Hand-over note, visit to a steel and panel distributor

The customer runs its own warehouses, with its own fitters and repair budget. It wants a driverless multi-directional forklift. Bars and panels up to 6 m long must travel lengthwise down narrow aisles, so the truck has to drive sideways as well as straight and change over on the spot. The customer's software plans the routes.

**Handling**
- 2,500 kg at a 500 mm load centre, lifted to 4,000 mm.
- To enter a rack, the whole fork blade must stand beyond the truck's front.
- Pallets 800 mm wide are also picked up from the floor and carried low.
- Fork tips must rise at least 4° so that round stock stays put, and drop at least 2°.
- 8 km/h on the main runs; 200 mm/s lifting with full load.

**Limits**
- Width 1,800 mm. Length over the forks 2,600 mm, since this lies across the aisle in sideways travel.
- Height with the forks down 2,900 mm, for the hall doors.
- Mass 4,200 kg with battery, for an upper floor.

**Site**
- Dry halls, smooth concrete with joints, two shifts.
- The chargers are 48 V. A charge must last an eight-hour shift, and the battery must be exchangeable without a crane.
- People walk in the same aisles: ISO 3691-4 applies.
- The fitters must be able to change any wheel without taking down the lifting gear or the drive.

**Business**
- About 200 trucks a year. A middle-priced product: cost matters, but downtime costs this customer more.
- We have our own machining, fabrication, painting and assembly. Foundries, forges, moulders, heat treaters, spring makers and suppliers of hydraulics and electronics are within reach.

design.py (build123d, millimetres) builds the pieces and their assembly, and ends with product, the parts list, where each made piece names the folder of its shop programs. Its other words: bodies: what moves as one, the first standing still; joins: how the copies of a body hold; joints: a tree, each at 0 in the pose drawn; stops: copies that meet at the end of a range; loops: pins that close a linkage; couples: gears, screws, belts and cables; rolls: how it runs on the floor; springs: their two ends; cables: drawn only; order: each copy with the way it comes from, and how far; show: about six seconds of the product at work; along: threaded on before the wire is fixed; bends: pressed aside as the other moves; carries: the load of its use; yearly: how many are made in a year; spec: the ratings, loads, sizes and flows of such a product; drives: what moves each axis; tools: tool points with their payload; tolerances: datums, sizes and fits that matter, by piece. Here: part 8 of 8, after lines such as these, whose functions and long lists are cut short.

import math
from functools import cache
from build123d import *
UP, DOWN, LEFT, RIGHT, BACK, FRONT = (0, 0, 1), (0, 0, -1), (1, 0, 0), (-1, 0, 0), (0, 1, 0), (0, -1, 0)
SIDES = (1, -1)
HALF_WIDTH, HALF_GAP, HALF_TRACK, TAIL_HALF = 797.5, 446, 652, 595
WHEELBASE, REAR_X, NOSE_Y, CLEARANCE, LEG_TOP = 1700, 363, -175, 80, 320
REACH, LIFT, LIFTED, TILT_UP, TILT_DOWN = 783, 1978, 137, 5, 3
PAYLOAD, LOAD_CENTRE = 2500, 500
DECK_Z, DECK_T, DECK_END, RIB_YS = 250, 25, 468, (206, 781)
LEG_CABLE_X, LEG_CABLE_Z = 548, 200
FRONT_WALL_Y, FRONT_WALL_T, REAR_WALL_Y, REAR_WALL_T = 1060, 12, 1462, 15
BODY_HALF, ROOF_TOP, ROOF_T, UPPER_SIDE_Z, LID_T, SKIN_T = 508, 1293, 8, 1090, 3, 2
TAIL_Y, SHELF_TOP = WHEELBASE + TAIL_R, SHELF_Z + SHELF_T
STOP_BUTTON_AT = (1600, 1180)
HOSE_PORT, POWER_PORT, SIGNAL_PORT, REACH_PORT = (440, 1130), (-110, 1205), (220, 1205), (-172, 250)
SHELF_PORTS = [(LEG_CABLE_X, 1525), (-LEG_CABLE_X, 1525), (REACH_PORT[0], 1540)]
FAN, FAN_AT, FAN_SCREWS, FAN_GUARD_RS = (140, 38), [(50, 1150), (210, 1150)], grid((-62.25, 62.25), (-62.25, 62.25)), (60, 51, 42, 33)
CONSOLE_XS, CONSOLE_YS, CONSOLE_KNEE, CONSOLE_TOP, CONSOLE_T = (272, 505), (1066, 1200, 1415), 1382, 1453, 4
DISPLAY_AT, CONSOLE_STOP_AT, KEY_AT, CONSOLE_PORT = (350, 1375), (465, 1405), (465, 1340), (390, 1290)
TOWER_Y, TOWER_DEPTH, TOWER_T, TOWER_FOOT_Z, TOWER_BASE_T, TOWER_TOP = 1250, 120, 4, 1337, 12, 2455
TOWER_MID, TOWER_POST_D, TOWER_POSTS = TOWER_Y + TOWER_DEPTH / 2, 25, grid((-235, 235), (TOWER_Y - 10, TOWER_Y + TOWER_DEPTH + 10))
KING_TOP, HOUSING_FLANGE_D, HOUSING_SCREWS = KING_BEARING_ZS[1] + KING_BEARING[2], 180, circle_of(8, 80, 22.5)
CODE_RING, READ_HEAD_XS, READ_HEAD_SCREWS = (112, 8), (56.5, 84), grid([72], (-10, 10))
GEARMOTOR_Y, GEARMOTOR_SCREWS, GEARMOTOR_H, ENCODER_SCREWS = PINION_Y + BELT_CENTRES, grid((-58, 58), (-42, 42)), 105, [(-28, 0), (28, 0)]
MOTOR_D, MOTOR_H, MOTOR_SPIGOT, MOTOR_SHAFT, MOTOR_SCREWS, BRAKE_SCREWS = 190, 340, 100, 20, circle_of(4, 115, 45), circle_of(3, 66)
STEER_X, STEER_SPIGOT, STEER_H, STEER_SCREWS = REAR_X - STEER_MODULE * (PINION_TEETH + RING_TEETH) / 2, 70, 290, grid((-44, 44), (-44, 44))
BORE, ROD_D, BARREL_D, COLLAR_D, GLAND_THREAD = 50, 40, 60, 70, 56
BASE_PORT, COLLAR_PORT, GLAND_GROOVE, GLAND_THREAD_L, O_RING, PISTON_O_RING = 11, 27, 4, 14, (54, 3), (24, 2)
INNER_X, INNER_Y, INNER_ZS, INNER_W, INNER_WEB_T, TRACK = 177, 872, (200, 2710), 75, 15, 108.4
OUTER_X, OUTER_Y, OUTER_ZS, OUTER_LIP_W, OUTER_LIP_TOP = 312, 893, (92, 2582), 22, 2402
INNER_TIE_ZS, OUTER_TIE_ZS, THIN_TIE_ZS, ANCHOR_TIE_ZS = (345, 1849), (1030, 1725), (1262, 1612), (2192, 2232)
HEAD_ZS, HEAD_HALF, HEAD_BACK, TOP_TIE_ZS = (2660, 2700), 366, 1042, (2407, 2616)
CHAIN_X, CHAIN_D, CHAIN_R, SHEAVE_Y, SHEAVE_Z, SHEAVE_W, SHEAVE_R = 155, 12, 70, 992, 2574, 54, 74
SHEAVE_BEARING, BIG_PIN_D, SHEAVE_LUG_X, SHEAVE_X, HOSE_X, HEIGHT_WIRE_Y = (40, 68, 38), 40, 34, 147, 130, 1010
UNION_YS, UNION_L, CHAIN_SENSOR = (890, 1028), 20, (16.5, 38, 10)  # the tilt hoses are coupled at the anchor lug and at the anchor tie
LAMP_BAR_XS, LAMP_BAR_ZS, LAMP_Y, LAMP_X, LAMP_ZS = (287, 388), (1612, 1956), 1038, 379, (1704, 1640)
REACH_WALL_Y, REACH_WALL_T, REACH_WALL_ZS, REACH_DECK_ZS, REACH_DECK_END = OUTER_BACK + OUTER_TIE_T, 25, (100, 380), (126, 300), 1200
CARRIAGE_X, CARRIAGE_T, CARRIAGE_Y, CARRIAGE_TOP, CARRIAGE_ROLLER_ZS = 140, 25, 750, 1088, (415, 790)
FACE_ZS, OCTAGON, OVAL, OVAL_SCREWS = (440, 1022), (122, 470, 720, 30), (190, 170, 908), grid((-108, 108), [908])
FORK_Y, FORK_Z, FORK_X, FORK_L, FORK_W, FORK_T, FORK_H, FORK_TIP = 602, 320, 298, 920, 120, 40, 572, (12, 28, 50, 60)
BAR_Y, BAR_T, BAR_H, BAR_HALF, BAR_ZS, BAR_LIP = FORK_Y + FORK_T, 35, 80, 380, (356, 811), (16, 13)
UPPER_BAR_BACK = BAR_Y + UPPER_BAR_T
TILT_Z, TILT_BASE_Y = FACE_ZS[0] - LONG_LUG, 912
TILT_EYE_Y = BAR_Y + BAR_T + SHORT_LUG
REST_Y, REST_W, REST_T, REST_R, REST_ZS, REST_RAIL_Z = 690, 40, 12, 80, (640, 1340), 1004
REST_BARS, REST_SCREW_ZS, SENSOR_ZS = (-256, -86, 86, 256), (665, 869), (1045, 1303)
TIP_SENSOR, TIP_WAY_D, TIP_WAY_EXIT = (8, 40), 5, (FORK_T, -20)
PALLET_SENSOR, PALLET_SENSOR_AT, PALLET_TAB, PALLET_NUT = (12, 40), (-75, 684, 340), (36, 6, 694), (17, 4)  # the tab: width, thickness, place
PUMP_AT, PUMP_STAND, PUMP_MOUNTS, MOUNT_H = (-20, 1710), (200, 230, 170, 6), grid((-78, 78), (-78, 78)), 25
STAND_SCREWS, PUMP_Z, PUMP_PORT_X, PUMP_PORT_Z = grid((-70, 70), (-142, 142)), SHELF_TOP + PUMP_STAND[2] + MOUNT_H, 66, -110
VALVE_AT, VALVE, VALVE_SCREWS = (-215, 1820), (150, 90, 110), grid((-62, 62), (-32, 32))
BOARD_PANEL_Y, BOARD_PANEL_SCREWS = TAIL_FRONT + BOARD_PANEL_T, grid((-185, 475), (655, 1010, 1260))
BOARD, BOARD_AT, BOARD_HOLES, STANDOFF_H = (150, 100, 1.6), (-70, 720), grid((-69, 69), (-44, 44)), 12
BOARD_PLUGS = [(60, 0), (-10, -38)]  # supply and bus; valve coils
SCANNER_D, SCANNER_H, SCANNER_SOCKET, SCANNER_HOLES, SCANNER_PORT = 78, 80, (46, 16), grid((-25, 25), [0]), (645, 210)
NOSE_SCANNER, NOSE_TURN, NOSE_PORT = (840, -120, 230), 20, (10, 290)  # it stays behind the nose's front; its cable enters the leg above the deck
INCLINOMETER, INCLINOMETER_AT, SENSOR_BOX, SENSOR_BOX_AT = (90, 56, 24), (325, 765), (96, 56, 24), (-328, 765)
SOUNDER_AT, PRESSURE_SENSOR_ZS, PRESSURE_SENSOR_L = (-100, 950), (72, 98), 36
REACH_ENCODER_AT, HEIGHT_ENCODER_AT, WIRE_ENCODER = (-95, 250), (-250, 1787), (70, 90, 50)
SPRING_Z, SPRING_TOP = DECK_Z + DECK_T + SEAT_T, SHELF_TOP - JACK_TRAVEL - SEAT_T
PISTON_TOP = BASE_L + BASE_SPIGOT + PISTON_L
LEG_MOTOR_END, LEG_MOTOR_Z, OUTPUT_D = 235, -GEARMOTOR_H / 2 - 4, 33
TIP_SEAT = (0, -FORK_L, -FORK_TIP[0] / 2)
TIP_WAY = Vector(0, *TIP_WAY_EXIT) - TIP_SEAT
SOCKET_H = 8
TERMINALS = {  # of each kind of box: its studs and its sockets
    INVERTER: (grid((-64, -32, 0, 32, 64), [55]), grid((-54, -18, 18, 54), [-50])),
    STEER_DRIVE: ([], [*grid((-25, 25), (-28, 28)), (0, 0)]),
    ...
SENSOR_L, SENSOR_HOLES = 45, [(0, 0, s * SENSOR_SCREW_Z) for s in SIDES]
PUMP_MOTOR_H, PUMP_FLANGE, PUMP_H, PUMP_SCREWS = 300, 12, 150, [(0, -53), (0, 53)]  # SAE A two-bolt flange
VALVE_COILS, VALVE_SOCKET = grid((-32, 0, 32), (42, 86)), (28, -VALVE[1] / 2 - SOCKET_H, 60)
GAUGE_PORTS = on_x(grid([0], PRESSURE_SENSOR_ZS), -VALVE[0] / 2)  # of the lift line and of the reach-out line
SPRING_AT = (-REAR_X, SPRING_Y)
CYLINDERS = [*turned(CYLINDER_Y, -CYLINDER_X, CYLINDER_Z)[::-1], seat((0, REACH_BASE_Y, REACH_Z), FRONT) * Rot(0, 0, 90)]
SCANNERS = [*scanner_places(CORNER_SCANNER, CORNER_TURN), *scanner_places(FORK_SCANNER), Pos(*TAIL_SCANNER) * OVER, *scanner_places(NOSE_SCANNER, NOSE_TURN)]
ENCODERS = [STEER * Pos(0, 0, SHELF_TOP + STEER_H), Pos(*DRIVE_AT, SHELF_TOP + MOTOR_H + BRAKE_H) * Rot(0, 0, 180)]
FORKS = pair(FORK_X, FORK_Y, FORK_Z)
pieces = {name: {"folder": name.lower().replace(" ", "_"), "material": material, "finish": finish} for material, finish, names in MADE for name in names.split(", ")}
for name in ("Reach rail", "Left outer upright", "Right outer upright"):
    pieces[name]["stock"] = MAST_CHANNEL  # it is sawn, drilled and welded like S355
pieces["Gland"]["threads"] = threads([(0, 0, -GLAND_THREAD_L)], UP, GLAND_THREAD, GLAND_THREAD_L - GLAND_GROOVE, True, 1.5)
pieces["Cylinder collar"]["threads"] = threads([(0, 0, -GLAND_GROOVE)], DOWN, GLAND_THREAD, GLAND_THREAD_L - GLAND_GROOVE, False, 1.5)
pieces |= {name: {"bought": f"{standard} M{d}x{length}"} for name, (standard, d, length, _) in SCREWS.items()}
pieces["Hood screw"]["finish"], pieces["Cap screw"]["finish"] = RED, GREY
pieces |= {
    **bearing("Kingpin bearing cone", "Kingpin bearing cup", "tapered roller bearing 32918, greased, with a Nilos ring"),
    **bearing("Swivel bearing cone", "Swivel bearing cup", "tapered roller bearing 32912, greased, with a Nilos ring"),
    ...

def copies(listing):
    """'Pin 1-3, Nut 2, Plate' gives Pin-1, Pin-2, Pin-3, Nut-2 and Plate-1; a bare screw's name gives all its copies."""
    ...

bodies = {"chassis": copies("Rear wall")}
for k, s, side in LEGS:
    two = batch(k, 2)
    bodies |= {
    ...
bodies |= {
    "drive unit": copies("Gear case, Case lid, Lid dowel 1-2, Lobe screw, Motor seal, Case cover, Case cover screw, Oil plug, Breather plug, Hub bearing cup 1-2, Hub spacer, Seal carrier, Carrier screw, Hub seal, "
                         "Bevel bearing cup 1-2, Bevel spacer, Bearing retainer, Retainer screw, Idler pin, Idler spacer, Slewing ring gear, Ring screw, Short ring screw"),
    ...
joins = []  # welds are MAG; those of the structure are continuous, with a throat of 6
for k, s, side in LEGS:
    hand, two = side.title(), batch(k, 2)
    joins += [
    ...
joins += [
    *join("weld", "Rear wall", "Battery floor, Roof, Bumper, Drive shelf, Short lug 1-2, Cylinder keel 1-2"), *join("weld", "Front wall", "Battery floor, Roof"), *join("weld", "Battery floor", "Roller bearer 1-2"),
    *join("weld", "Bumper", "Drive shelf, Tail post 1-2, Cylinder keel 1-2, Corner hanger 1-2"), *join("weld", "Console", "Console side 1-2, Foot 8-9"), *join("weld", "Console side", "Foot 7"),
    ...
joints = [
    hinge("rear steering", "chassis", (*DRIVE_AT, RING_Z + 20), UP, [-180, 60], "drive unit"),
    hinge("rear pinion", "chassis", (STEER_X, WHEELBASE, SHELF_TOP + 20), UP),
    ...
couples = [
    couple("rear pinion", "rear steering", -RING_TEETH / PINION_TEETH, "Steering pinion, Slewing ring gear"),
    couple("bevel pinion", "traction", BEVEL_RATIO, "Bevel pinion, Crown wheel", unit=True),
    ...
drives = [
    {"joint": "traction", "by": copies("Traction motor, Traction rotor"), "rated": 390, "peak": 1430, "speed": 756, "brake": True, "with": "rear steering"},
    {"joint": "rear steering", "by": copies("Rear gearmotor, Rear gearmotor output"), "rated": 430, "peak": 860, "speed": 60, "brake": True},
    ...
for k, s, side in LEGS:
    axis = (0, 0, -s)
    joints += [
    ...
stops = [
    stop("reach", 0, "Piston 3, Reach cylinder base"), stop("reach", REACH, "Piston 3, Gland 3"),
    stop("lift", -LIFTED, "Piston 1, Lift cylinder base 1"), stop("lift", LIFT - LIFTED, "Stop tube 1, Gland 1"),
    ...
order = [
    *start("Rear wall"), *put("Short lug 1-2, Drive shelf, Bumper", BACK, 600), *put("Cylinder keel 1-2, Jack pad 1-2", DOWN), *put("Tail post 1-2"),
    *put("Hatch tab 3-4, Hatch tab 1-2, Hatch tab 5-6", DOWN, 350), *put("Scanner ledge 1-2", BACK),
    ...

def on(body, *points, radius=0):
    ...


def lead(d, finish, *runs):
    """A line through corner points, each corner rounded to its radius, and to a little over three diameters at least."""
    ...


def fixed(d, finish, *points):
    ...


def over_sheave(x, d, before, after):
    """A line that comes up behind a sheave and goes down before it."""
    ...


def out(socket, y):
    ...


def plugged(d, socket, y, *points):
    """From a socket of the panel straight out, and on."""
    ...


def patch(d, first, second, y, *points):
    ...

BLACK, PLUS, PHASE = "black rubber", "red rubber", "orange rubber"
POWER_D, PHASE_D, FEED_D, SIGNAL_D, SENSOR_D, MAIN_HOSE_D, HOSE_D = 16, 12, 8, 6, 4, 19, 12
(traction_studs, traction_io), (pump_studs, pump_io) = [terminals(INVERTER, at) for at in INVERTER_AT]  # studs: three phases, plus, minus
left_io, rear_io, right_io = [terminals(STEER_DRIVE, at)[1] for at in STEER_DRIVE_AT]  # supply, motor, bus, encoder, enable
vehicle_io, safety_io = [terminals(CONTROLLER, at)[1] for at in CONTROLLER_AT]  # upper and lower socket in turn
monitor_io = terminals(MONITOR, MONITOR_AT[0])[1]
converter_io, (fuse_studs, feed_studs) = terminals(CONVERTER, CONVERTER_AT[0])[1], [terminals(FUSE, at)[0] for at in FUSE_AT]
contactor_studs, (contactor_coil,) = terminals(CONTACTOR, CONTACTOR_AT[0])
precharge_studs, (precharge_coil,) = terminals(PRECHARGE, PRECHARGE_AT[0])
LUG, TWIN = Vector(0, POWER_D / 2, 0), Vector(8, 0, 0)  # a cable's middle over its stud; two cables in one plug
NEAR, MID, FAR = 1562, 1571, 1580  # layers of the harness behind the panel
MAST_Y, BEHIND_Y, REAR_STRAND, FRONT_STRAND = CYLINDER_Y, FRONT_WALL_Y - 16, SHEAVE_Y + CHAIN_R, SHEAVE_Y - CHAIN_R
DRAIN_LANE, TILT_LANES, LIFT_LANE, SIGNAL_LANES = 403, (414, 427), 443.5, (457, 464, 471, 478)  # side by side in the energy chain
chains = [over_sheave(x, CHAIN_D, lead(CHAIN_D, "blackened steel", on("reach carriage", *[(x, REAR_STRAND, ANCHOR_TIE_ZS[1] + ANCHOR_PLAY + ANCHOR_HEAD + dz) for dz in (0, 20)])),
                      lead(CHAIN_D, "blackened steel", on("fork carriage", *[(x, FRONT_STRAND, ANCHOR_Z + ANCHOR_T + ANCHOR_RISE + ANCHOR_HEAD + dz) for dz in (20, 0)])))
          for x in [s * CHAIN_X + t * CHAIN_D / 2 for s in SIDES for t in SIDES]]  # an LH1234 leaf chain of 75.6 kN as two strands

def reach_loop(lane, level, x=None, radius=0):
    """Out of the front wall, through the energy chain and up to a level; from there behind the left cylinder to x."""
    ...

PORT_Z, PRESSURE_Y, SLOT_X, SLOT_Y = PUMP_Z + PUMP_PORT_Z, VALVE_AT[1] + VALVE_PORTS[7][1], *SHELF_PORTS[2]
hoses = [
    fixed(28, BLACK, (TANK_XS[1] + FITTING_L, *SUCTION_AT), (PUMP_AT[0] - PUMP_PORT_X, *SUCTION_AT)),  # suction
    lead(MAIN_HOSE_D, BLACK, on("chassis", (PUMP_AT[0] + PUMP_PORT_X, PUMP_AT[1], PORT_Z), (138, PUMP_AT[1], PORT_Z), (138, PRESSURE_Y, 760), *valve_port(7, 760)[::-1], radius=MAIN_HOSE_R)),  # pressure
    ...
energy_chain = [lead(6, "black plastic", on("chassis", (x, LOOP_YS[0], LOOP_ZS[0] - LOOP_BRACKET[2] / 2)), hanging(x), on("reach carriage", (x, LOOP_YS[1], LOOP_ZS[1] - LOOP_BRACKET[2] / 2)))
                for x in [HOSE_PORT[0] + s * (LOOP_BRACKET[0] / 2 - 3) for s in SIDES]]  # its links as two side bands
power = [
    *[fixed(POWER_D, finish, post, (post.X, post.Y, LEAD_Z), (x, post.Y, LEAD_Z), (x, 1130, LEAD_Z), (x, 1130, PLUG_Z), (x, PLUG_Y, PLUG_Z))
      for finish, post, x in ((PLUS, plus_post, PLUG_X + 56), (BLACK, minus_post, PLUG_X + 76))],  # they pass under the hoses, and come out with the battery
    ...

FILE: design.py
def down_the_leg(s, socket, d, y, dx, *points):
    x = s * (LEG_CABLE_X + dx)
    z = 620 + dx
    front = [(socket.X + 30, y, socket.Z - 70), (x - 40, 1545 + dx, z + 30)] if s > 0 else [(socket.X, y, z), (-40, 1495, z), (-480, 1495, z)]
    return plugged(d, socket, y, *front, (x, SHELF_PORTS[0][1], z - 30), (x, SHELF_PORTS[0][1], LEG_CABLE_Z), *points)


def scanner_plug(k, back=0, aside=0):
    return (SCANNERS[k - 1] * Pos(aside, SCANNER_SOCKET[0] + back, -SCANNER_SOCKET[1])).position


def leg_cables(k, s, io, encoder_socket, scanner_socket):
    x, motor_z, head_x, head_z, (port_x, port_z) = s * HALF_TRACK, DECK_Z + LEG_MOTOR_Z, s * (LEG_CABLE_X - 11), KING_TOP + CODE_RING[1] / 2, SCANNER_PORT
    (nose_y, nose_z), low, nose = NOSE_PORT, LEG_CABLE_Z - 11, scanner_plug(k + 5)
    return [
        down_the_leg(s, io[1], FEED_D, MID - 3, 0, (s * LEG_CABLE_X, 720, LEG_CABLE_Z), (x, 700, motor_z), (x, GEARMOTOR_Y + LEG_MOTOR_END + 8, motor_z)),
        down_the_leg(s, encoder_socket, SIGNAL_D, NEAR, -11, (head_x, 700, LEG_CABLE_Z), (head_x, 560, head_z), (head_x, 0, head_z), (x - s * READ_HEAD_XS[1], 0, head_z)),
        down_the_leg(s, scanner_socket, SIGNAL_D, NEAR - 5, 11, (s * (LEG_CABLE_X + 11), 1420, LEG_CABLE_Z), (s * (port_x - 4), 1420, port_z), (s * (port_x - 4), 1600, port_z),
                     scanner_plug(k, 45, s * TWIN.X), scanner_plug(k, 0, s * TWIN.X)),
        fixed(SIGNAL_D, BLACK, nose, scanner_plug(k + 5, 20), (s * 812, nose_y, nose.Z), (s * 812, nose_y, nose_z), (s * 765, nose_y, nose_z), (s * 765, 560, nose_z), (s * 765, 700, low), (s * 765, 745, low),
              (s * LEG_CABLE_X, 745, low), (s * LEG_CABLE_X, 1405, low), (s * (port_x + 4), 1405, port_z), (s * (port_x + 4), 1600, port_z),
              scanner_plug(k, 45, -s * TWIN.X), scanner_plug(k, 0, -s * TWIN.X)),  # from the nose scanner to the corner scanner
    ]


def through_the_wall(socket, column, row):
    """From a socket up the panel and forward through the signal port."""
    x, y, z = SIGNAL_PORT[0] + 9 * column, FAR + 10 + 8 * row, SIGNAL_PORT[1] + 9 * row
    return on("chassis", socket, out(socket, y), (x - 40, y, 800), (x - 40, y, 1050), (x, y, 1120), (x, y, z), (x, 1430, z))


def to_the_console(socket, column, row, dx, dy, at, depth):
    x, y, front = CONSOLE_PORT[0] + dx, CONSOLE_PORT[1] + dy, CONSOLE_YS[2] - depth
    return lead(SIGNAL_D, BLACK, through_the_wall(socket, column, row), on("chassis", (x, y, 1235), (x, y, 1310), (at[0], y + 20, at[1]), (at[0], front, at[1])))


def up_the_mast(socket, column, row, lane, level, x=None):
    return through_the_wall(socket, column, row) + on("chassis", (lane, 1300, SIGNAL_PORT[1] - 9), (lane, 1200, HOSE_PORT[1])) + reach_loop(lane, level, x)


def from_the_tip(k):
    """Through a fork's blade, out at its heel and up behind its shank; the spare length for shifting the fork is left out"""
    tip = (FORKS[k - 1] * Pos(*TIP_SEAT)).position
    heel, sensor = tip + TIP_WAY, TIP_WAY.normalized() * TIP_SENSOR[1]
    return tip + sensor, heel - sensor, heel, out(heel, 700), (tip.X, 700, 460), (tip.X, BAR_LEAD_Y, 700)


def over_the_bar(x, y, socket):
    """Along the top of the upper bar, behind the hooks, to the sensor box."""
    z = BAR_ZS[1] - BAR_LIP[1] + SENSOR_D / 2
    return (x, BAR_LEAD_Y, z + 6), (x, y, z), (socket.X, y, z), (socket.X, BAR_LEAD_Y, z + 6), out(socket, BAR_LEAD_Y), socket


SENSOR_X, SENSOR_Y, BAR_LEAD_Y = REST_BARS[3] + REST_T / 2 + SENSOR_L / 2, REST_Y + 14, 756
FLOOR_LEAD_Z = FACE_ZS[0] + CARRIAGE_T + SIGNAL_D / 2 + 1
board_plugs = [Vector(BOARD_AT[0] + x, BOARD_PANEL_Y + STANDOFF_H + BOARD[2], BOARD_AT[1] + z) for x, z in BOARD_PLUGS]
valve_socket = Vector(*VALVE_AT, SHELF_TOP) + VALVE_SOCKET
reach_encoder = Vector(REACH_ENCODER_AT[0], REAR_WALL_Y - WIRE_ENCODER[2], REACH_ENCODER_AT[1])
height_encoder = Vector(HEIGHT_ENCODER_AT[0], REACH_WALL_Y + WIRE_ENCODER[2] + SOCKET_H, HEIGHT_ENCODER_AT[1] - 14)
inclinometer = Vector(INCLINOMETER_AT[0], UPPER_BAR_BACK + INCLINOMETER[2] + SOCKET_H, INCLINOMETER_AT[1])
sensor_box = [Vector(SENSOR_BOX_AT[0] + u, UPPER_BAR_BACK + SENSOR_BOX[2] + SOCKET_H, SENSOR_BOX_AT[1] - v) for u, v in TERMINALS[SENSOR_BOX][1]]
pallet_plug, speed_plug = Vector(PALLET_SENSOR_AT) + (0, PALLET_SENSOR[1], 0), (ENCODERS[1] * Pos(0, 32, 18)).position
pressure_plugs = [Vector(*VALVE_AT, SHELF_TOP) + port + (8 - PRESSURE_SENSOR_L, -9, 0) for port in GAUGE_PORTS]
CHAIN_SENSOR_Z, CHAIN_SENSOR_R = ANCHOR_TIE_ZS[0] - CHAIN_SENSOR[2] / 2, CHAIN_SENSOR[1] / 2
fans = [Vector(x, TAIL_Y - SKIN_T - FAN[1] / 2, z) for x, z in FAN_AT]
motor_top, pump_top, steer_top = SHELF_TOP + MOTOR_H, PUMP_Z + PUMP_MOTOR_H, SHELF_TOP + STEER_H
signals = [
    patch(FEED_D, converter_io[3], safety_io[0], FAR), patch(FEED_D, safety_io[7] + TWIN, vehicle_io[1], NEAR), patch(FEED_D, safety_io[1] + TWIN, board_plugs[0], FAR),  # 24 V and second bus
    patch(SIGNAL_D, safety_io[7] - TWIN, monitor_io[5], FAR),  # 24 V and safe bus
    patch(SIGNAL_D, safety_io[2] + TWIN, contactor_coil, FAR + 10, (30, FAR + 10, 860)), patch(SIGNAL_D, safety_io[2] - TWIN, precharge_coil, FAR + 3, (10, FAR + 3, 850)),
    patch(SIGNAL_D, monitor_io[2], right_io[4] - TWIN, FAR - 5), patch(SIGNAL_D, right_io[4] + TWIN, rear_io[4] - TWIN, FAR), patch(SIGNAL_D, rear_io[4] + TWIN, left_io[4], MID),  # the steering's enable line
    patch(SIGNAL_D, safety_io[4] + TWIN, traction_io[1] + TWIN, 1606, (262, 1606, 1000)), patch(SIGNAL_D, traction_io[1] - TWIN, pump_io[0], 1610, (SIGNAL_PORT[0], 1610, 1260)),  # the inverters' enable line
    patch(SIGNAL_D, vehicle_io[7], left_io[2] - TWIN, NEAR, (460, FAR, 760), (460, FAR, 900)), patch(SIGNAL_D, left_io[2] + TWIN, traction_io[3], 1590, (450, 1590, 1100)),  # CAN bus
    patch(SIGNAL_D, traction_io[0], pump_io[3], 1586, (SIGNAL_PORT[0], 1586, 1250)), patch(SIGNAL_D, pump_io[2], right_io[2] - TWIN, 1602), patch(SIGNAL_D, right_io[2] + TWIN, rear_io[2], NEAR, (205, NEAR, 900)),
    plugged(SIGNAL_D, traction_io[2], 1600, (500, 1660, 1000), (500, WHEELBASE, motor_top - 28), (REAR_X + MOTOR_D / 2 + 10, WHEELBASE, motor_top - 28)),  # traction encoder
    plugged(SIGNAL_D, safety_io[6] + TWIN, MID, (484, MID, 790), (484, 1640, 960), (484, WHEELBASE, 960), (484, WHEELBASE, motor_top + 35), (REAR_X + 92, WHEELBASE, motor_top + 35)),  # brake
    plugged(SIGNAL_D, pump_io[1], 1620, (115, PUMP_AT[1], 1100), (115, PUMP_AT[1], pump_top - 28), (PUMP_AT[0] + MOTOR_D / 2 + 10, PUMP_AT[1], pump_top - 28)),  # pump speed
    plugged(FEED_D, rear_io[1], 1575, (STEER_X, 1610, steer_top - 38), (STEER_X, WHEELBASE - 62, steer_top - 38)),
    plugged(SIGNAL_D, monitor_io[4], NEAR + 4, (STEER_X + 30, 1610, steer_top + 18), (STEER_X, 1640, steer_top + 18), (STEER_X, WHEELBASE - 32, steer_top + 18)),
    *leg_cables(1, 1, left_io, monitor_io[11], safety_io[5] + TWIN), *leg_cables(2, -1, right_io, monitor_io[1], safety_io[3] - TWIN),
    *[patch(SIGNAL_D, monitor_io[k], io[3], NEAR) for k, io in ((10, left_io), (6, rear_io), (0, right_io))],  # steering angles
    plugged(SIGNAL_D, monitor_io[8], FAR + 10, (monitor_io[8].X, FAR + 10, speed_plug.Z), (REAR_X, 1625, speed_plug.Z), speed_plug),  # speed encoder
    plugged(SIGNAL_D, safety_io[1] - TWIN, NEAR + 4, (safety_io[1].X - TWIN.X, NEAR + 4, 580), (SLOT_X - 4, NEAR + 4, 580), (SLOT_X - 4, SLOT_Y + 13, 545),
            (SLOT_X - 4, SLOT_Y + 13, scanner_plug(5).Z), scanner_plug(5, 80), scanner_plug(5)),  # tail scanner
    *[plugged(SENSOR_D, vehicle_io[3] - TWIN * s, 1585, (vehicle_io[3].X - s * TWIN.X, 1585, z), (x, 1585, z), (x, 1757, z), (x, 1757, at.Z), (at.X, 1757, at.Z), at)
      for s, x, z, at in zip(SIDES, (-136, -128), (570, 562), pressure_plugs)],  # pressure sensors
    plugged(SENSOR_D, vehicle_io[4], FAR + 12, (vehicle_io[4].X, FAR + 12, 575), (105, FAR + 12, 575), (105, 1868, 575), (105, 1868, SOUNDER_AT[1]), (SOUNDER_AT[0], 1868, SOUNDER_AT[1]),
            (SOUNDER_AT[0], TAIL_Y - 45, SOUNDER_AT[1])),
    plugged(10, board_plugs[1], 1560, (-140, 1572, 682), (-140, 1733, 682), out(valve_socket, 1733), valve_socket),  # valve coils
    plugged(SIGNAL_D, converter_io[1], MID, (-170, 1600, 960), (-170, 1600, 1255), (-170, fans[0].Y, 1255), (fans[0].X, fans[0].Y, 1255), fans[0] + (0, 0, FAN[0] / 2)),  # fans
    fixed(SIGNAL_D, BLACK, fans[0] + (FAN[0] / 2, 0, 0), fans[1] - (FAN[0] / 2, 0, 0)),
    *[plugged(SIGNAL_D, socket, FAR, (socket.X, FAR, 640), (s * 250, y, 640), (s * 510, y, 640), (s * 510, y, 1050), (s * 510, *STOP_BUTTON_AT), (s * (TAIL_HALF - 45), *STOP_BUTTON_AT))
      for s, socket, y in ((1, safety_io[5] - TWIN, FAR), (-1, safety_io[3] + TWIN, MID))],
    to_the_console(safety_io[4] - TWIN, 0, 1, 6, -8, CONSOLE_STOP_AT, 45), to_the_console(converter_io[2], 1, 0, 8, 6, KEY_AT, 45), to_the_console(vehicle_io[0], -1, 1, -8, 0, DISPLAY_AT, 22),
    lead(SIGNAL_D, BLACK, through_the_wall(vehicle_io[5], -1, 0), on("chassis", (0, TOWER_MID, 1250), (0, TOWER_MID, TOWER_TOP + ROOF_T))),  # navigation scanner
    plugged(SIGNAL_D, monitor_io[9], NEAR, (255, NEAR, 760), (255, NEAR, 735), (255, MID, 705), (255, MID, 590), (200, 1526, 590), (SLOT_X + 40, 1526, 590), (SLOT_X + 8, 1526, 560), (SLOT_X + 8, 1526, 258), (SLOT_X + 8, 1370, 258),
            reach_encoder + (0, -42, 14), reach_encoder + (0, -SOCKET_H, 14)),

    lead(SIGNAL_D, BLACK, up_the_mast(vehicle_io[2], -1, -1, SIGNAL_LANES[0], 1295, 160),
         on("reach carriage", (130, 998, 1272), (-255, 998, 1272), (-255, 998, 1450), (-LAMP_X, 1090, 1560), (-LAMP_X, 1025, 1580), (-LAMP_X, 1025, LAMP_ZS[1] - 18))),  # lamps
    lead(SIGNAL_D, BLACK, on("reach carriage", (-LAMP_X, 1025, LAMP_ZS[1] + 18), (-LAMP_X, 1025, LAMP_ZS[0] - 18))),
    lead(SENSOR_D, BLACK, on("reach carriage", (-LAMP_X, 1025, LAMP_ZS[0] + 18), (-LAMP_X, 1025, LAMP_BAR_ZS[1] + 20), (-340, REAR_STRAND, LAMP_BAR_ZS[1] + 20), (-230, REAR_STRAND, LAMP_BAR_ZS[1] + 20),
                             (-230, REAR_STRAND, CHAIN_SENSOR_Z), (-CHAIN_X - CHAIN_SENSOR_R, REAR_STRAND, CHAIN_SENSOR_Z))),  # slack chain sensors
    lead(SENSOR_D, BLACK, on("reach carriage", *[(s * (CHAIN_X - CHAIN_SENSOR_R), REAR_STRAND, CHAIN_SENSOR_Z) for s in SIDES])),
    lead(SIGNAL_D, BLACK, up_the_mast(monitor_io[7], 0, -1, SIGNAL_LANES[1], 1304, 168),
         on("reach carriage", (138, 998, 1282), (-240, 998, 1282), (-240, 998, 1600), (height_encoder.X, 1070, 1690), out(height_encoder, 1070), height_encoder)),
    lead(SIGNAL_D, BLACK, up_the_mast(safety_io[6] - TWIN, 0, 0, SIGNAL_LANES[3], 1200),
         on("reach carriage", (SIGNAL_LANES[3], 835, 1200), (OUTER_X + 14, 835, 1200), (OUTER_X + 14, 835, 1080), (OUTER_X + 6, 830, 1000), (OUTER_X + 6, 830, 400),
            scanner_plug(3, 40, -8) + (0, 0, 60), scanner_plug(3, 40, -8), scanner_plug(3, 0, -8))),  # forward scanners
    lead(SIGNAL_D, BLACK, on("reach carriage", scanner_plug(3, 0, 8), scanner_plug(3, 40, 8), (397, 900, 352), (397, 1032, 352), (340, 1040, 316), (-340, 1040, 316), (-397, 1032, 352), (-397, 900, 352),
                             scanner_plug(4, 40), scanner_plug(4))),
    over_sheave(0, SIGNAL_D, lead(SIGNAL_D, BLACK, up_the_mast(vehicle_io[6], 1, -1, SIGNAL_LANES[2], 1313, 178),
                                  on("reach carriage", (178, 998, 1420), (178, 998, 1790), (0, 998, 1790), (0, REAR_STRAND - 3, 1900), (0, REAR_STRAND - 3, ANCHOR_TIE_ZS[1] + 20))),
                lead(SIGNAL_D, BLACK, on("fork carriage", (0, FRONT_STRAND + 3, 500), (0, FRONT_STRAND + 3, FLOOR_LEAD_Z), (0, 790, FLOOR_LEAD_Z), (131, 790, FLOOR_LEAD_Z), (131, 790, FACE_ZS[1] + 10), (131, 735, FACE_ZS[1] + 10)),
                     on("tilt frame", (190, REST_Y + 24, REST_RAIL_Z), (SENSOR_X - 30, REST_Y + 24, REST_RAIL_Z), (SENSOR_X, SENSOR_Y + 34, SENSOR_ZS[0]), (SENSOR_X, SENSOR_Y, SENSOR_ZS[0])))),  # held at the carriage's floor
    lead(SIGNAL_D, BLACK, on("tilt frame", (SENSOR_X + 12, SENSOR_Y, SENSOR_ZS[0]), (SENSOR_X + 12, SENSOR_Y + 30, SENSOR_ZS[0]), (inclinometer.X + TWIN.X, BAR_LEAD_Y, 900),
                             out(inclinometer + TWIN, BAR_LEAD_Y), inclinometer + TWIN)),
    lead(SENSOR_D, BLACK, on("tilt frame", inclinometer - TWIN, out(inclinometer - TWIN, BAR_LEAD_Y), *over_the_bar(inclinometer.X - TWIN.X, 686, sensor_box[0]))),
    lead(SENSOR_D, BLACK, on("tilt frame", *from_the_tip(1), *over_the_bar(FORK_X, 694, sensor_box[2]))),
    lead(SENSOR_D, BLACK, on("tilt frame", *from_the_tip(2), out(sensor_box[1], BAR_LEAD_Y), sensor_box[1])),
    lead(SENSOR_D, BLACK, on("tilt frame", pallet_plug, out(pallet_plug, 746), (-135, 712, pallet_plug.Z), (-280, 712, pallet_plug.Z), (-280, 712, 460), (-280, BAR_LEAD_Y, 700),
                             out(sensor_box[3], BAR_LEAD_Y), sensor_box[3])),
    lead(SIGNAL_D, BLACK, on("tilt frame", (REST_BARS[3] + 11, REST_Y, SENSOR_ZS[0] + 20), (REST_BARS[3] + 11, REST_Y, SENSOR_ZS[1] - 20))),
]
draw_wires = [
    lead(1, "steel", on("chassis", reach_encoder + (0, 0, -16)), on("reach carriage", (reach_encoder.X, REACH_WALL_Y + REACH_WALL_T, reach_encoder.Z - 16))),
    lead(1, "steel", on("reach carriage", (HEIGHT_ENCODER_AT[0], HEIGHT_WIRE_Y, HEIGHT_ENCODER_AT[1] + 31)), on("inner mast", (HEIGHT_ENCODER_AT[0], HEIGHT_WIRE_Y, HEAD_ZS[0]))),
]
cables = chains + hoses + energy_chain + power + signals + draw_wires


def oil_way(place, pose):
    """From a cylinder's base port to the room behind its piston."""
    port, room = [list((place * Pos(*p)).position) for p in ((BARREL_D / 2 - 11, 0, BASE_PORT), (0, 0, PISTON_TOP + 30))]
    return {"of": "oil", "bar": 180, "in": port, "out": room, "open": pose, "bore": 8}


LOAD_AT = [0, FORK_Y - LOAD_CENTRE, FORK_Z]
product = {
    "name": "Multi-directional reach forklift for automation",
    "yearly": 200,
    "pieces": pieces,
    "bodies": bodies,
    "joins": joins,
    "joints": joints,
    "stops": stops,
    "bends": [["Reach buffer-1", "Roller-1"], ["Reach buffer-2", "Roller-3"]],
    "loops": [{"between": ["tilt rod", "tilt frame"], "at": [0, TILT_EYE_Y, TILT_Z], "axis": LEFT}],
    "couples": couples,
    "drives": drives,
    "tools": [{"on": "Fork-1", "at": LOAD_AT, "payload_kg": PAYLOAD}],
    "springs": [{"copy": "Caster spring-1", "from": ["caster arm", [*SPRING_AT, SPRING_Z]], "to": ["chassis", [*SPRING_AT, SPRING_TOP]]}],
    "rolls": {"along": LEFT, "driven_by": "traction", "wheels": [["traction", "Drive tyre-1"], ["left wheel", "Load tyre-1"], ["right wheel", "Load tyre-2"],
                                                                  ["caster wheel 1", "Caster tyre-1"], ["caster wheel 2", "Caster tyre-2"]]},
    "tolerances": {"together": [["Gear case", "Case lid"]]},  # the lid is screwed down on the idler pin, and its dowel holes guide drill and reamer into the case
    "cables": cables,
    "order": order,
    "carries": [{"on": ["Fork-1", "Fork-2"], "newtons": PAYLOAD * 9.81}],
    "spec": {"grams": 3800000, "size": [2 * (NOSE_SCANNER[0] + SCANNER_D / 2 + 1), 2250, INNER_ZS[1]], "volts": 48,
             "loads": [{"in": name, "bar": 180} for name in copies("Lift cylinder barrel 1-2, Reach cylinder barrel")],
             "flows": [oil_way(CYLINDERS[0], {"lift": 0}), oil_way(CYLINDERS[2], {"reach": REACH})]},
    "show": [
        {"move": {"traction": 300}, "seconds": 1.3},
        {"move": {"lift": 1100}, "seconds": 1.3},
        {"move": {"reach": REACH}, "seconds": 0.9},
        {"move": {"lift": 1160, "tilt": TILT_UP}, "seconds": 0.5},
        {"move": {"reach": 0}, "seconds": 0.8},
        {"move": {"lift": 60}, "seconds": 1},
        {"move": {"left steering": -90, "right steering": -90, "rear steering": -90, "caster": -90}, "seconds": 1},
    ],
}
